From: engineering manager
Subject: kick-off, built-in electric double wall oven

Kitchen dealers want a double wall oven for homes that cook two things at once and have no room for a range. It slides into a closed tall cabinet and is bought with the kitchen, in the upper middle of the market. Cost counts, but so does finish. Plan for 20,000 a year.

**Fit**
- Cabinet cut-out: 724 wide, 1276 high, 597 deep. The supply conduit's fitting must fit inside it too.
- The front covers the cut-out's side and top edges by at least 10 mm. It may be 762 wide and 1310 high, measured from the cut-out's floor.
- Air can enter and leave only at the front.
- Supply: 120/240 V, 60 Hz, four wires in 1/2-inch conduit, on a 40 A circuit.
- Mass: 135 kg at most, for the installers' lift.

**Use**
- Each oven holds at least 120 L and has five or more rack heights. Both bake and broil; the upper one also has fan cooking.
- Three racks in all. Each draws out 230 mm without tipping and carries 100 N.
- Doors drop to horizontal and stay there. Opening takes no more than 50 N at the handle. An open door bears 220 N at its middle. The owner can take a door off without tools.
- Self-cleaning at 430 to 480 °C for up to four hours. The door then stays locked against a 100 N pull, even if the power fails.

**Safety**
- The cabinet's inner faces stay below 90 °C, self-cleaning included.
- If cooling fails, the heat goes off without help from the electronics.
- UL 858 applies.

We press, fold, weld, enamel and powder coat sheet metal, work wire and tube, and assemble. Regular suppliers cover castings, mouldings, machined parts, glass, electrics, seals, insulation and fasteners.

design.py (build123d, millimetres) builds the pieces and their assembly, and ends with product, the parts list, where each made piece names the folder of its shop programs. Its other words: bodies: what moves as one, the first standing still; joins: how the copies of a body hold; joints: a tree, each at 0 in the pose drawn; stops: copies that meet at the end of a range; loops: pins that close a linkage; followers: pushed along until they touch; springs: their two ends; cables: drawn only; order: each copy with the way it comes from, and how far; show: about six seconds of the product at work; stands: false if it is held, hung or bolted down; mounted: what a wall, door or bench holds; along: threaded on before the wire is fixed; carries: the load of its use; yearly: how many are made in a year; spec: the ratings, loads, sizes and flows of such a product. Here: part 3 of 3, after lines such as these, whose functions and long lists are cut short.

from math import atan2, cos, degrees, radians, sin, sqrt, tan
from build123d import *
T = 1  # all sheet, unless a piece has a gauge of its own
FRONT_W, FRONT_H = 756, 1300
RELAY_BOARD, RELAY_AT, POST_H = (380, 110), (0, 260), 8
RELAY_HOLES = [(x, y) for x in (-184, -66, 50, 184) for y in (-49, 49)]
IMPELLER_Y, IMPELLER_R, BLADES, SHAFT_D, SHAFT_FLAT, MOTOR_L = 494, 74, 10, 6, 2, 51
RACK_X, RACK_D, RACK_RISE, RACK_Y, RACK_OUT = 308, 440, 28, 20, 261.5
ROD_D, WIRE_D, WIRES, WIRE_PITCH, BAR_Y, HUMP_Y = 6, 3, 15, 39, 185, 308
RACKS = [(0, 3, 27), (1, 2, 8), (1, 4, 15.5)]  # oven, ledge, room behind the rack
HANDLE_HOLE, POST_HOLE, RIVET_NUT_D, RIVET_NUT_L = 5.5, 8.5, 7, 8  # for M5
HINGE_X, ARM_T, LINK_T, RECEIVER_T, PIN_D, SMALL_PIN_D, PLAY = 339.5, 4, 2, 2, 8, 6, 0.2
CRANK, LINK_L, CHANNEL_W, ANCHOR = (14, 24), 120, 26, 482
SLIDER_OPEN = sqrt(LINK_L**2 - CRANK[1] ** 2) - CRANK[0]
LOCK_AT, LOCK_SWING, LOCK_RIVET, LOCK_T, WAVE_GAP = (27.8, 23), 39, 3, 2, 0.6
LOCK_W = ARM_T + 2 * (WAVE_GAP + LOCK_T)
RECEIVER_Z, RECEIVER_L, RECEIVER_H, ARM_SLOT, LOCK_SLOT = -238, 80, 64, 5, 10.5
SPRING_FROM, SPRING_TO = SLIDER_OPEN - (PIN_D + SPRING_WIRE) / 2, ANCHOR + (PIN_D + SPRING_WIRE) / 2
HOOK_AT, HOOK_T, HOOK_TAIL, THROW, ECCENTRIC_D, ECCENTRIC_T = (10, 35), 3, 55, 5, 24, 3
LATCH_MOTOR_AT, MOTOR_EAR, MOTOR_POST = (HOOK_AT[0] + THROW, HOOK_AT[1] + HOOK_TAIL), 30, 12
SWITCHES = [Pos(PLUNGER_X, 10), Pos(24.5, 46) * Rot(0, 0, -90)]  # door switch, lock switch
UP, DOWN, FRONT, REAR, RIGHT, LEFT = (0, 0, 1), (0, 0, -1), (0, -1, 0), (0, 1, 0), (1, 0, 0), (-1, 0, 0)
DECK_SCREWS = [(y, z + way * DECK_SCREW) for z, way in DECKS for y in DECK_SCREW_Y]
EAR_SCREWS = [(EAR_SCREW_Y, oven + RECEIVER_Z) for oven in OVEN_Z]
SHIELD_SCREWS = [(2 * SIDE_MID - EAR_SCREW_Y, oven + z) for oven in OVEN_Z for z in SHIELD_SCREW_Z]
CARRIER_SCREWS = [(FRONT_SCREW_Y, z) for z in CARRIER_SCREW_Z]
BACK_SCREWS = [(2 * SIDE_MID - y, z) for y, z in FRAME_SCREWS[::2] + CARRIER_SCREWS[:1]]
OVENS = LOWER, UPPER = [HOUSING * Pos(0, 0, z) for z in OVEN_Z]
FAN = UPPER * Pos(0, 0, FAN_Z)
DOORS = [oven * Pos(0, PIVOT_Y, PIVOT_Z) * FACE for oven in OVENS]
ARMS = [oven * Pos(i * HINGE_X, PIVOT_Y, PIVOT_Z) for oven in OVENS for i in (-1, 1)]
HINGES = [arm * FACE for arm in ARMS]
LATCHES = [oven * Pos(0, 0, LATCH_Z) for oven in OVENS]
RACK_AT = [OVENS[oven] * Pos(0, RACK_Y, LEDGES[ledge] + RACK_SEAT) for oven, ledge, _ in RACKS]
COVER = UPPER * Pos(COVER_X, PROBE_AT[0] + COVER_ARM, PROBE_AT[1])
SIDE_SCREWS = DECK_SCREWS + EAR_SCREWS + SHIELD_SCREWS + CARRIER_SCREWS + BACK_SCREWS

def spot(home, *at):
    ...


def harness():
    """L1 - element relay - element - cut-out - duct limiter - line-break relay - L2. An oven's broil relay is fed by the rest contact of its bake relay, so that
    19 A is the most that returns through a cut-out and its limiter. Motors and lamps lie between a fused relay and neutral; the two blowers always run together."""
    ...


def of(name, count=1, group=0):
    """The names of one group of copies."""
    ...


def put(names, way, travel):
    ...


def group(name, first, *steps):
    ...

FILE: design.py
def cavity_panels(k):
    """Left wall, right wall, back."""
    return (["Cavity wall-1", "Cavity wall-2", "Lower cavity back-1"], ["Probe wall-1", "Cavity wall-3", "Upper cavity back-1"])[k]


def slid_in(name, lift):
    """Into the housing from the front, and down on to what is there."""
    return {"put": [name], "path": [(0, 0, lift), (0, -620, 0)]}


def side_screws(points):
    return [put([f"Housing screw-{i * len(SIDE_SCREWS) + SIDE_SCREWS.index(p) + 1}" for p in points], way, 20) for i, way in enumerate((LEFT, RIGHT))]


def deck_screws(i):
    return side_screws(DECK_SCREWS[2 * i:2 * i + 2])

def oven_steps(k):
    """The oven stands on its shelf, the duct floor on the oven, the next shelf on the duct floor."""
    n, (left, right, back) = k + 1, cavity_panels(k)
    inside = lambda names, *path: {"put": names, "path": [*path, (0, -650, 0)]}
    steps = [put(of("Hinge receiver", 2, k), REAR, 120), put(f"Cavity floor-{n}", REAR, 40), put([left, right], REAR, 500), put(f"Cavity roof-{n}", REAR, 500),
             put(back, REAR, 40), put(f"Element pan-{n}", REAR, 500), put(of("Cavity stay", 2, k), REAR, 30), put(f"Flue-{n}", UP, 60), put(of("Blanking rivet", 2, k), REAR, 20),
             put(f"Catalyst-{n}", UP, 60), inside([f"Sensor-{n}"], (0, -70, 0), (0, 0, -40)), group(f"broiler {n}", f"Broil element-{n}", put(f"Rear plate-{n}", REAR, 70)),
             inside([f"@broiler {n}"], (0, -62, 0), (0, 0, -8), (0, -62, 0), (0, 0, -30)), inside(of("Broil screw", 2, k), (0, 0, -60)), inside(of("Sensor screw", 2, k), (0, -20, 0), (0, 0, -40)),
             inside([f"Lamp-{n}"], (0, 0, -80))]
    if k:
        steps += [inside(["Probe socket-1", "Probe cover-1"], (50, 0, 0)), put("Probe nut-1", LEFT, 40), put("Ring element-1", FRONT, 560), put(of("Ring screw", 2), FRONT, 560)]
    sides = zip((["Inner insulation-1", "Inner insulation-2"], ["Probe insulation-1", "Inner insulation-3"])[k], of("Side insulation", 2, k))
    mats = [of("Floor insulation", 2, k), of("Roof insulation", 2, k), *sides, of(f"{LEVELS[k].title()} rear insulation", 2)]
    steps += [put(mat, way, 100) for layers, way in zip(mats, (DOWN, UP, LEFT, RIGHT, REAR)) for mat in layers]
    steps += [{"put": of("Tie wire", 2, k), "in_place": "tied"},
              put(f"Rear shield-{n}", REAR, 100), put(of("Stay screw", 2, k), REAR, 20), put(f"Thermal cutout-{n}", REAR, 60), put(of("Cutout screw", 2, k), REAR, 20),
              group(f"baker {n}", f"Bake element-{n}", *[put(mat, way, 30) for mat, way in zip(of("Hatch insulation", 3, k), (DOWN, UP, DOWN))]),
              put(f"@baker {n}", REAR, 500), put(of("Bake screw", 2, k), REAR, 20)]
    if k:
        steps += [put("Probe bushing-1", REAR, 20), put(["Fan motor-1", "Fan shaft-1"], REAR, 70), put(of("Fan motor screw", 3), REAR, 70),
                  *[put(of(*copy), FRONT, 560) for copy in (["Impeller"], ["Impeller washer"], ["Impeller nut"], ["Fan baffle"], ["Baffle screw", 4])]]
    return [slid_in(f"Shelf-{n}", 25), *deck_screws(2 * k + 1),
            group(f"oven {n}", f"Front frame-{n}", *steps), slid_in(f"@oven {n}", 2), *side_screws([EAR_SCREWS[k], *SHIELD_SCREWS[2 * k:2 * k + 2]]),
            group(f"duct {n}", f"Duct floor-{n}", put(f"Blower-{n}", REAR, 30), put(of("Blower screw", 2, k), REAR, 60), put(f"Cable bushing-{n}", REAR, 20),
                  put(f"Duct limiter-{n}", REAR, 20), put(of("Limiter screw", 2, k), REAR, 20)),
            slid_in(f"@duct {n}", 40), *deck_screws(2 * k + 2),
            group(f"latch {n}", f"Latch plate-{n}", put(of("Motor standoff", 2, k), DOWN, 20), put(f"Latch hook-{n}", UP, 20), put(f"Hook pivot-{n}", UP, 20), put(f"Eccentric-{n}", UP, 20),
                  put([f"Door switch-{n}", f"Door plunger-{n}"], UP, 30), put([f"Lock switch-{n}", f"Lock plunger-{n}"], UP, 30), put(of("Switch screw", 4, k), UP, 30),
                  put([f"Latch motor-{n}", f"Latch shaft-{n}"], UP, 30), put(of("Latch motor screw", 2, k), UP, 30), put(f"Vent strip-{n}", FRONT, 40), put(of("Latch screw", 2, k), FRONT, 20)),
            put(f"@latch {n}", FRONT, 150), put(of("Strip screw", 2, k), FRONT, 20), put(of("Latch foot screw", 2, k), UP, 20)]


def hinge_group(h):
    n = h + 1
    return group(f"hinge {n}", f"Hinge arm-{n}", put(of("Hinge link", 2, h), UP, 40), put(f"Crank pin-{n}", RIGHT, 30),
                 put(of("Lock washer", 2, h), UP, 30), put(f"Hinge lock-{n}", UP, 30), put(f"Lock rivet-{n}", RIGHT, 30), put(of("Hinge spacer", 2, h), DOWN, 30),
                 put(f"Hinge channel-{n}", FRONT, 200), put(f"Hinge spring-{n}", DOWN, 40), put(of("Hinge pin", 3, h), RIGHT, 40))


def door_steps(k):
    n, tilt, (outer_mat, inner_mat) = k + 1, 3.5, of("Door insulation", 2, k)
    return [hinge_group(2 * k), hinge_group(2 * k + 1),
            group(f"handle {n}", f"Handle tube-{n}", put(of("Handle cap", 2, k), UP, 40), put(of("Handle nut", 4, k), UP, 20)),
            group(f"door front {n}", f"Outer glass-{n}", put(of("Trim tape", 2, k), DOWN, 20), put(of("Door trim", 2, k), DOWN, 20), put(of("Post pad", 2, 2 * k + 1), UP, 20),
                  put([f"Handle rail-{n}", f"Glass rail-{n}"], UP, 40), put(of("Post pad", 2, 2 * k), DOWN, 20), put(of("Handle post", 2, k), DOWN, 20), put(f"@handle {n}", DOWN, 20), put(of("Handle screw", 4, k), UP, 60)),
            group(f"window {n}", f"Pane retainer-{n}", *[put(c, UP, 30) for c in (outer_mat, f"Pane spacer-{n}", f"Middle glass-{n}", inner_mat)]),
            group(f"door {n}", f"Door liner-{n}", put(f"Striker-{n}", DOWN, 50), put(f"@window {n}", DOWN, 50), put(f"Pane seal-{n}", UP, 20), put(f"Inner glass-{n}", UP, 20),
                  *[put(of(name, 4, k), UP, 20) for name in ("Clip pad", "Pane clip", "Clip screw")],
                  put([f"@hinge {2 * k + 1}"], DOWN, 60), put([f"@hinge {2 * k + 2}"], DOWN, 60), put(f"@door front {n}", DOWN, 60),
                  put(of("Liner screw", 6, k), UP, 20), put(of("Rail screw", 2, k), REAR, 20)),
            {**put(f"@door {n}", (0, -cos(radians(tilt)), sin(radians(tilt))), 110), "turn": {"at": spot(OVENS[k], 0, T + RECEIVER_L - RECEIVER_T, RECEIVER_Z + 7), "axis": LEFT, "angle": tilt}}]


def rack_steps(r):
    """The rack goes in with its front lifted, so that its feet pass the stops."""
    lifted = {"at": spot(RACK_AT[r], 0, RACK_D, 0), "axis": LEFT, "angle": 3.2}
    return [group(RACK_NAMES[r], f"Rack frame-{r + 1}", put(f"Rack bar-{r + 1}", UP, 40), put(of("Rack wire", WIRES, r), UP, 40)),
            {"put": [f"@{RACK_NAMES[r]}"], "turn": lifted, "path": [(0, -200, 0), (0, 0, 1.6), (0, -280, 0)]}]


def rack_copies(r):
    return [f"Rack frame-{r + 1}", f"Rack bar-{r + 1}", *of("Rack wire", WIRES, r)]


def door_copies(k):
    counts = {"Door liner": 1, "Inner glass": 1, "Middle glass": 1, "Outer glass": 1, "Pane retainer": 1, "Trim tape": 2, "Door trim": 2, "Handle rail": 1, "Glass rail": 1, "Liner screw": 6,
              "Pane seal": 1, "Clip pad": 4, "Pane clip": 4, "Clip screw": 4, "Door insulation": 2, "Pane spacer": 1,
              "Rail screw": 2, "Handle tube": 1, "Handle cap": 2, "Handle post": 2, "Post pad": 4, "Handle nut": 4, "Handle screw": 4, "Striker": 1, "Hinge channel": 2, "Hinge spacer": 4, "Hinge spring": 2}
    return [c for name, count in counts.items() for c in of(name, count, k)] + [c for h in (2 * k, 2 * k + 1) for c in of("Hinge pin", 3, h)[::2]]


def oven_joins(k):
    n, (left, right, back) = k + 1, cavity_panels(k)
    frame, floor, roof, liner, glass = (f"{name}-{n}" for name in ("Front frame", "Cavity floor", "Cavity roof", "Door liner", "Outer glass"))
    laser = [(end, panel) for end in (frame, back) for panel in (floor, roof, left, right)] + [(a, b) for a in (floor, roof) for b in (left, right)]
    laser += [(f"Flue-{n}", roof)] + [(c, f"Handle tube-{n}") for c in of("Handle cap", 2, k)]
    spots = [(f"Element pan-{n}", floor), (f"Striker-{n}", liner)] + [(c, on) for name, on in (("Cavity stay", back), ("Hinge receiver", frame)) for c in of(name, 2, k)]
    silicone = [(f"Glass rail-{n}", glass)]  # in the door's incoming air; its thin bed is not drawn
    taped = [(tape, on) for tape, trim in zip(of("Trim tape", 2, k), of("Door trim", 2, k)) for on in (glass, trim)]
    taped += zip(of("Clip pad", 4, k), of("Pane clip", 4, k))  # stuck on for fitting; the clip's squeeze holds it once the adhesive has burnt off
    kinds = {"weld": laser + spots, "glue": silicone + taped, "crimp": [(f"Rear plate-{n}", f"Broil element-{n}")] + [(c, f"Handle tube-{n}") for c in of("Handle nut", 4, k)],
             "snap": [(f"Lamp-{n}", roof), (f"Gasket-{n}", frame), (f"Cable bushing-{n}", f"Duct floor-{n}")],
             "press": [(c, f"Latch plate-{n}") for c in of("Motor standoff", 2, k)],  # self-clinching
             "tie": [(c, mat) for c in of("Tie wire", 2, k) for mat in of("Side insulation", 2, k)], "rests": [(f"Catalyst-{n}", roof)],
             "stake": [(f"Hook pivot-{n}", f"Latch plate-{n}")]}
    for h in (2 * k, 2 * k + 1):
        kinds["stake"] += [(c, f"Hinge channel-{h + 1}") for c in of("Hinge pin", 3, h)[::2]] + [(f"Crank pin-{h + 1}", c) for c in of("Hinge link", 2, h)]
    return [[a, b, kind] for kind, pairs in kinds.items() for a, b in pairs]


def joint(name, kind, at, axis, span=None, **more):
    return {"name": name, "type": kind, "on": "frame", "moves": name, "at": at, "axis": axis, **({"range": span} if span else {}), **more}


def thread(male, d, pitch, start, end):
    return {"male": male, "d": d, "pitch": pitch, "from": start, "to": end}


def made(material, finish, *names, **more):
    return {name: {"folder": name.lower().replace(" ", "_"), "material": material, "finish": finish, **more} for name in names}


def bought(what, *names, **more):
    return {name: {"bought": what, **more} for name in names}


LEVELS, RACK_NAMES = ("lower", "upper"), ("lower rack", "middle rack", "top rack")
ENAMEL, STAINLESS, ZINC = "#3b3f47 paint", "stainless steel", "zinc steel"

product = {
    "name": "Built-in double wall oven",
    "yearly": 20000,
    "stands": False,
    "mounted": ["Base-1", "Left trim-1", "Right trim-1"],
    "pieces": {
        **made("galvanised steel DX51D", ZINC, "Base", "Housing side", "Shelf", "Control shelf", "Rear shield", "Top cover", "Back cover", "Latch plate"),
        **made("galvanised steel DX51D", "#24262a paint", "Duct floor", "Glass rail"),
        **made("steel DC01", ENAMEL, "Front frame", "Cavity floor", "Cavity roof", "Cavity wall", "Probe wall", "Lower cavity back", "Upper cavity back", "Element pan", "Cavity stay", "Flue",
               "Hinge receiver", "Vent strip", "Fan baffle", "Door liner", "Pane retainer", "Pane clip", "Striker", "Left trim", "Right trim"),
        **made("steel DC01", "#2b2b2b paint", "Tray"),
        **made("steel C45", ZINC, "Hinge arm"),
        **made("structural steel S355", ZINC, "Hinge channel", "Hinge link", "Handle rail", "Latch hook", "Eccentric"),
        **made("mild steel S235", ZINC, "Hinge spacer", "Hinge lock"),
        **made("structural steel S355", "chrome", "Rack frame", "Rack bar", "Rack wire"),
        **made("cold-heading steel C10C", ZINC, "Crank pin", "Hook pivot", set=True),
        **made("bolt steel 23MnB4", ZINC, "Hinge pin", set=True),
        **made("spring steel", "blackened steel", "Hinge spring"),
        **made("stainless steel 430", STAINLESS, "Fascia", "Fascia carrier", "Door trim", "Bottom vent", "Rear plate", "Impeller"),
        **made("stainless steel 304", STAINLESS, "Handle tube", "Handle cap"),
        **made("aluminium 6063-T6", "aluminium", "Handle post"),
        **made("silicone", "black rubber", "Post pad"),
        **made("felt", "#e6e2d6 felt", "Floor insulation", "Roof insulation", "Inner insulation", "Probe insulation", "Side insulation", "Lower rear insulation", "Upper rear insulation",
               "Hatch insulation"),
        **made("felt", "#2b2b2b felt", "Door insulation", "Pane spacer", "Pane seal"),  # the same in black, as it borders the window
        **made("PET", "#101010 plastic", "Touch film"),
        **made("FR4", "green plastic", "Touch board", "Relay board"),
        **bought("TAPPING 4.2x9.5", "Housing screw", "Trim screw", "Vent screw", "Stay screw", "Blower screw", "Latch screw", "Terminal screw", "Bake screw", "Fan motor screw"),
        **bought("TAPPING 4.2x9.5", "Strip screw", "Broil screw", finish=ENAMEL),
        **bought("TAPPING 3.5x9.5", "Gasket screw", "Cutout screw", "Limiter screw", "Rail screw"),
        **bought("TAPPING 3.5x6.5", "Ring screw", "Liner screw", "Latch foot screw", finish="blackened steel"),
        **bought("DIN137 M3", "Lock washer"),
        **bought("toothed lock washer M4", "Earth washer", material="stainless steel", finish=STAINLESS),
        **bought("toothed lock washer M6", "Impeller washer", material="stainless steel", finish=STAINLESS),
        **bought("blind rivet nut M5, small head", "Handle nut", material="stainless steel", finish=STAINLESS, threads=[thread(False, 5, 0.8, (0, 0, 0.5), (0, 0, -RIVET_NUT_L))]),
        **bought("TAPPING 3.5x9.5", "Baffle screw", "Clip screw", finish="blackened steel"),
        **bought("TAPPING 2.9x9.5", "Sensor screw", finish=STAINLESS),
        **bought("TAPPING 2.9x16", "Switch screw"),
        **bought("ISO7045 M3x6", "Latch motor screw", "Board screw"),
        **bought("ISO7045 M5x50", "Handle screw"),  # with a locking patch
        **bought("ISO4032 M6", "Impeller nut"),
        **bought("ISO4032 M4", "Earth nut"),
        **bought("ISO4035 M10x0.75", "Probe nut"),
        **bought("STUD M4x10", "Earth stud"),
        **bought(f"STANDOFF M3x{MOTOR_POST}", "Motor standoff"),
        **bought(f"STANDOFF M3x{POST_H}", "Board standoff"),
        **bought(f"RIVET {LOCK_RIVET}x{LOCK_W:g}", "Lock rivet"),
        **bought("RIVET 3x1", "Blanking rivet", finish=ENAMEL),  # set before the cavity is enamelled
        **bought("toughened glass 4 mm, black", "Outer glass", material="glass", finish="#101010 plastic"),  # the door's print leaves a window
        **bought("toughened glass 4 mm, grey", "Touch glass", material="glass", finish="smoked glass"),
        **bought("toughened low-emissivity oven glass 3 mm", "Inner glass", "Middle glass", material="glass", finish="smoked glass"),
        **bought("heat-proof acrylic foam tape 3 mm", "Trim tape", material="foam", finish="black rubber"),
        **bought("braided glass-fibre oven door gasket with clips, 550 C", "Gasket", material="glass-fibre felt", finish="#4a4a48 rubber", grams=150),  # a braid over a tube of knitted wire
        **bought("self-adhesive glass-fibre tape 1 x 10, 550 C", "Clip pad", material="glass-fibre felt", finish="#2b2b2b felt"),
        **bought("ceramic honeycomb oven catalyst 22 x 20", "Catalyst", material="ceramic", finish="#b8ad98 plastic"),
        **bought("push-in silicone bumper 10 x 9", "Bumper", material="silicone", finish="#3c4048 rubber"),
        **bought("stainless tie wire 1 mm", "Tie wire", material="stainless steel", finish=STAINLESS, flexible=True),
        **bought("tubular bake element 240 V 2200 W, on carriers", "Bake element", material="stainless steel", finish="blackened steel", grams=720),
        **bought("tubular broil element 240 V 3000 W", "Broil element", material="stainless steel", finish="blackened steel", grams=600),
        **bought("tubular ring element 240 V 1600 W", "Ring element", material="stainless steel", finish="blackened steel", grams=260),
        **bought("shaded-pole oven fan motor 120 V 30 W", "Fan motor", material="steel", finish=ZINC, grams=750),
        **bought("shaded-pole oven fan motor 120 V 30 W", "Fan shaft", material="steel", finish=STAINLESS,
                 threads=[thread(True, SHAFT_D, 1, (0, IMPELLER_Y - T, 0), (0, IMPELLER_Y - 8, 0))]),
        **bought("cross-flow cooling fan 45 x 240, 120 V 26 W, 160 m3/h, 50 Pa", "Blower", material="steel", finish="blackened steel", grams=800),
        **bought("synchronous gear motor 120 V 3 W, 4 rpm", "Latch motor", "Latch shaft", material="steel", finish=ZINC),
        **bought("V3 microswitch with long plunger, 125 C", "Door switch", "Door plunger", material="PBT-GF30", finish="white plastic"),
        **bought("V3 microswitch with 6 mm plunger, 125 C", "Lock switch", "Lock plunger", material="PBT-GF30", finish="black plastic"),
        **bought("Pt1000 oven temperature sensor", "Sensor", material="stainless steel", finish="blackened steel"),
        **bought("stem thermal cut-out 530 C, 250 V 25 A", "Thermal cutout", material="ceramic", finish="white plastic"),
        **bought("bimetal disc thermal cut-out 105 C, manual reset, 250 V 25 A", "Duct limiter", material="ceramic", finish="white plastic"),
        **bought("snap-in oven lamp with halogen bulb 120 V 25 W", "Lamp", material="glass", finish="clear", grams=80),
        **bought("meat probe socket with hinged cover", "Probe socket", material="stainless steel", finish=STAINLESS,
                 threads=[thread(True, 10, 0.75, (0, 0, 0), (0, 0, -18))]),
        **bought("meat probe socket with hinged cover", "Probe cover", material="stainless steel", finish=STAINLESS),
        **bought("LCD display module 95 x 40, 5 V, I2C", "Display", material="glass", finish="#505050 plastic"),
        **bought("terminal block, 3 poles, 300 V 50 A", "Terminal block", material="bakelite", finish="black plastic"),
        **bought("ring terminal M4", "Earth terminal", material="copper", finish="tin"),
        **bought("snap-in cable bushing 16 mm", "Cable bushing", material="PA6", finish="black plastic"),
        **bought("silicone membrane grommet 32 mm, 200 C", "Harness grommet", material="silicone", finish="black rubber"),  # its membrane closes round the leads and is left out
        **bought("silicone grommet 8 mm, 200 C", "Probe bushing", material="silicone", finish="black rubber"),
        **bought("snap-in 1/2-inch conduit elbow with cable clamp", "Conduit elbow", material="steel", finish=ZINC),
    },
    "bodies": {
        "frame": ["Base-1"],
        **{f"{level} door": door_copies(k) for k, level in enumerate(LEVELS)},
        **{f"link {h + 1}": [*of("Hinge link", 2, h), f"Crank pin-{h + 1}", of("Hinge pin", 3, h)[1]] for h in range(4)},
        **{f"hinge lock {h + 1}": [f"Hinge lock-{h + 1}"] for h in range(4)},
        **{name: rack_copies(r) + ["Tray-1"] * (r == 1) for r, name in enumerate(RACK_NAMES)},
        **{f"{level} {body}": [f"{name}-{k + 1}" for name in names] for k, level in enumerate(LEVELS)
           for body, names in (("latch", ["Latch shaft", "Eccentric"]), ("hook", ["Latch hook"]), ("door plunger", ["Door plunger"]), ("lock plunger", ["Lock plunger"]))},
        "fan": ["Fan shaft-1", "Impeller-1", "Impeller washer-1", "Impeller nut-1"],
        "probe cover": ["Probe cover-1"],
    },

    "joins": [
        *oven_joins(0), *oven_joins(1),
        *[[c, f"Rack frame-{r + 1}", "weld"] for r in range(3) for c in rack_copies(r)[1:]],  # resistance welds; the frame's own ends are butt welded too
        *[["Tray-1", c, "rests"] for c in of("Rack wire", WIRES, 1)[4:12]],
        *[[c, "Front frame-2", "snap"] for c in of("Bumper", 2)],
        *[[c, "Control shelf-1", "press"] for c in [*of("Board standoff", len(RELAY_HOLES)), *of("Earth stud", 2)]],  # self-clinching; their heads are left out
        ["Fascia carrier-1", "Fascia-1", "weld"],  # spot welds
        *[[c, "Touch film-1", "glue"] for c in ("Fascia-1", "Touch glass-1", "Touch board-1")], ["Display-1", "Touch glass-1", "glue"],  # the display by clear adhesive
        *[[c, "Control shelf-1", "snap"] for c in of("Harness grommet", 2)],
        ["Conduit elbow-1", "Top cover-1", "snap"], ["Probe bushing-1", "Rear shield-2", "snap"],
    ],
    "joints": [
        *[joint(f"{level} door", "hinge", spot(door, 0, 0, 0), RIGHT, [-90, 0]) for level, door in zip(LEVELS, DOORS)],
        *[joint(f"link {h + 1}", "hinge", spot(arm, 0, *CRANK), RIGHT) for h, arm in enumerate(ARMS)],
        *[joint(f"hinge lock {h + 1}", "hinge", spot(arm, 0, *LOCK_AT), RIGHT, [0, LOCK_SWING], holds_by=[f"Lock washer-{2 * h + 1}", f"Hinge lock-{h + 1}"]) for h, arm in enumerate(ARMS)],
        *[joint(name, "slide", spot(at, 0, 0, 0), FRONT, [-room, RACK_OUT], lifts_off=True)  # it rests on its ledges; lifted at the front, it passes its stop and comes out
          for name, at, (_, _, room) in zip(RACK_NAMES, RACK_AT, RACKS)],
        *[j for level, at in zip(LEVELS, LATCHES) for j in (
            joint(f"{level} latch", "hinge", spot(at, *LATCH_MOTOR_AT), UP),
            joint(f"{level} hook", "hinge", spot(at, *HOOK_AT), UP),
            joint(f"{level} door plunger", "slide", spot(at * SWITCHES[0], 0, 0, T + 3), REAR, [0, 7]),
            joint(f"{level} lock plunger", "slide", spot(at * SWITCHES[1], 0, 0, T + 3), RIGHT, [0, 3]))],
        joint("fan", "hinge", spot(FAN, 0, IMPELLER_Y), REAR),
        joint("probe cover", "hinge", spot(COVER, 0, 0), UP, [-90, 0], holds_by=["Probe cover-1", "Probe socket-1"]),
    ],
    "loops": [
        *[{"type": "slot", "between": [f"{LEVELS[h // 2]} door", f"link {h + 1}"], "at": spot(at, 0, 0, SLIDER_OPEN), "axis": RIGHT, "along": FRONT} for h, at in enumerate(HINGES)],
        *[{"type": "slot", "between": [f"{level} hook", f"{level} latch"], "at": spot(at, HOOK_AT[0], LATCH_MOTOR_AT[1], T + 1), "axis": UP, "along": REAR} for level, at in zip(LEVELS, LATCHES)],
    ],
    "followers": [{"joint": f"{level} {name} plunger", "between": [f"{name.title()} plunger-{k + 1}", f"{by}-{k + 1}"], "toward": -1}
                  for k, level in enumerate(LEVELS) for name, by in (("door", "Door liner"), ("lock", "Latch hook"))],
    "stops": [
        *[{"joint": f"{level} door", "at": 0, "between": [of("Hinge pin", 3, 2 * k)[1], f"Hinge channel-{2 * k + 1}"]} for k, level in enumerate(LEVELS)],
        *[{"joint": f"{level} door", "at": -90, "between": [f"Inner glass-{k + 1}", f"Gasket-{k + 1}"]} for k, level in enumerate(LEVELS)],
        *[{"joint": RACK_NAMES[r], "at": -RACKS[r][2], "between": pair}
          for r, pair in enumerate((["Rack frame-1", "Lower cavity back-1"], ["Rack frame-2", "Fan baffle-1"], ["Rack wire-38", "Fan baffle-1"]))],
        *[{"joint": RACK_NAMES[r], "at": RACK_OUT, "between": [f"Rack frame-{r + 1}", cavity_panels(oven)[1]]} for r, (oven, _, _) in enumerate(RACKS)],
    ],
    "springs": [{"copy": f"Hinge spring-{h + 1}", "from": [f"link {h + 1}", spot(at, 0, 0, SPRING_FROM)], "to": [f"{LEVELS[h // 2]} door", spot(at, 0, 0, SPRING_TO)]} for h, at in enumerate(HINGES)],
    "cables": harness(),
    "order": [
        {"put": ["Base-1"]}, put("Housing side-1", LEFT, 40), put("Housing side-2", RIGHT, 40), *deck_screws(0), *oven_steps(0), *oven_steps(1),
        group("controls", "Control shelf-1", put([*of("Board standoff", len(RELAY_HOLES)), *of("Earth stud", 2)], DOWN, 20), put("Relay board-1", UP, 20), put(of("Board screw", len(RELAY_HOLES)), UP, 20),
              put(["Terminal block-1", *of("Harness grommet", 2)], UP, 20), put(of("Terminal screw", 2), UP, 30), *[put(of(f"Earth {name}", 2), UP, 20) for name in ("terminal", "washer", "nut")]),
        put("@controls", UP, 80), *deck_screws(5),
        *[step for i, (way, trim) in enumerate(((LEFT, "Left trim-1"), (RIGHT, "Right trim-1"))) for step in (put(trim, way, 40), put(of("Trim screw", 6, i), way, 30))],
        group("keys", "Touch glass-1", put("Touch film-1", REAR, 20), put("Touch board-1", REAR, 20), put("Display-1", REAR, 20)),
        group("panel", "Fascia-1", put("Fascia carrier-1", REAR, 70), put("@keys", FRONT, 30)),
        put("@panel", FRONT, 60), put("Back cover-1", REAR, 40), put("Top cover-1", UP, 80), put("Conduit elbow-1", UP, 30), *side_screws(CARRIER_SCREWS + BACK_SCREWS), *deck_screws(6),
        put("Bottom vent-1", FRONT, 30), put(of("Vent screw", 2), FRONT, 40), put(of("Gasket screw", 2), FRONT, 20), put([*of("Gasket", 2), *of("Bumper", 2)], FRONT, 20),
        *door_steps(0), *door_steps(1),
        *rack_steps(0), *rack_steps(1), *rack_steps(2),
        {"put": ["Tray-1"], "path": [(0, 0, 5), (0, -420, 0)]},
    ],
    "show": [
        {"move": {"middle rack": 260, "lower rack": 200}, "seconds": 0.8}, {"move": {"middle rack": 0, "lower rack": 0}, "seconds": 0.8},
        {"light": True, "seconds": 0.3},
        {"move": {"upper door": -90, "lower door": -90}, "seconds": 1.3},
        *[{"move": {"upper latch": turn, "lower latch": turn, "fan": -4 * turn}, "seconds": 0.6, "steady": True} for turn in (180, 360)],
        {"move": {"upper door": 0, "lower door": 0, "fan": -2160}, "seconds": 1.4},
    ],
    "carries": [{"on": [f"Rack frame-{r + 1}"], "newtons": 100} for r in range(3)] + [{"on": [f"Door liner-{n}"], "newtons": 220} for n in (1, 2)],
    "spec": {"volts": 240, "watts": 7800, "size": [FRONT_W, None, None], "hot": {c: 700 for c in [*of("Bake element", 2), *of("Broil element", 2), "Ring element-1"]}},
}
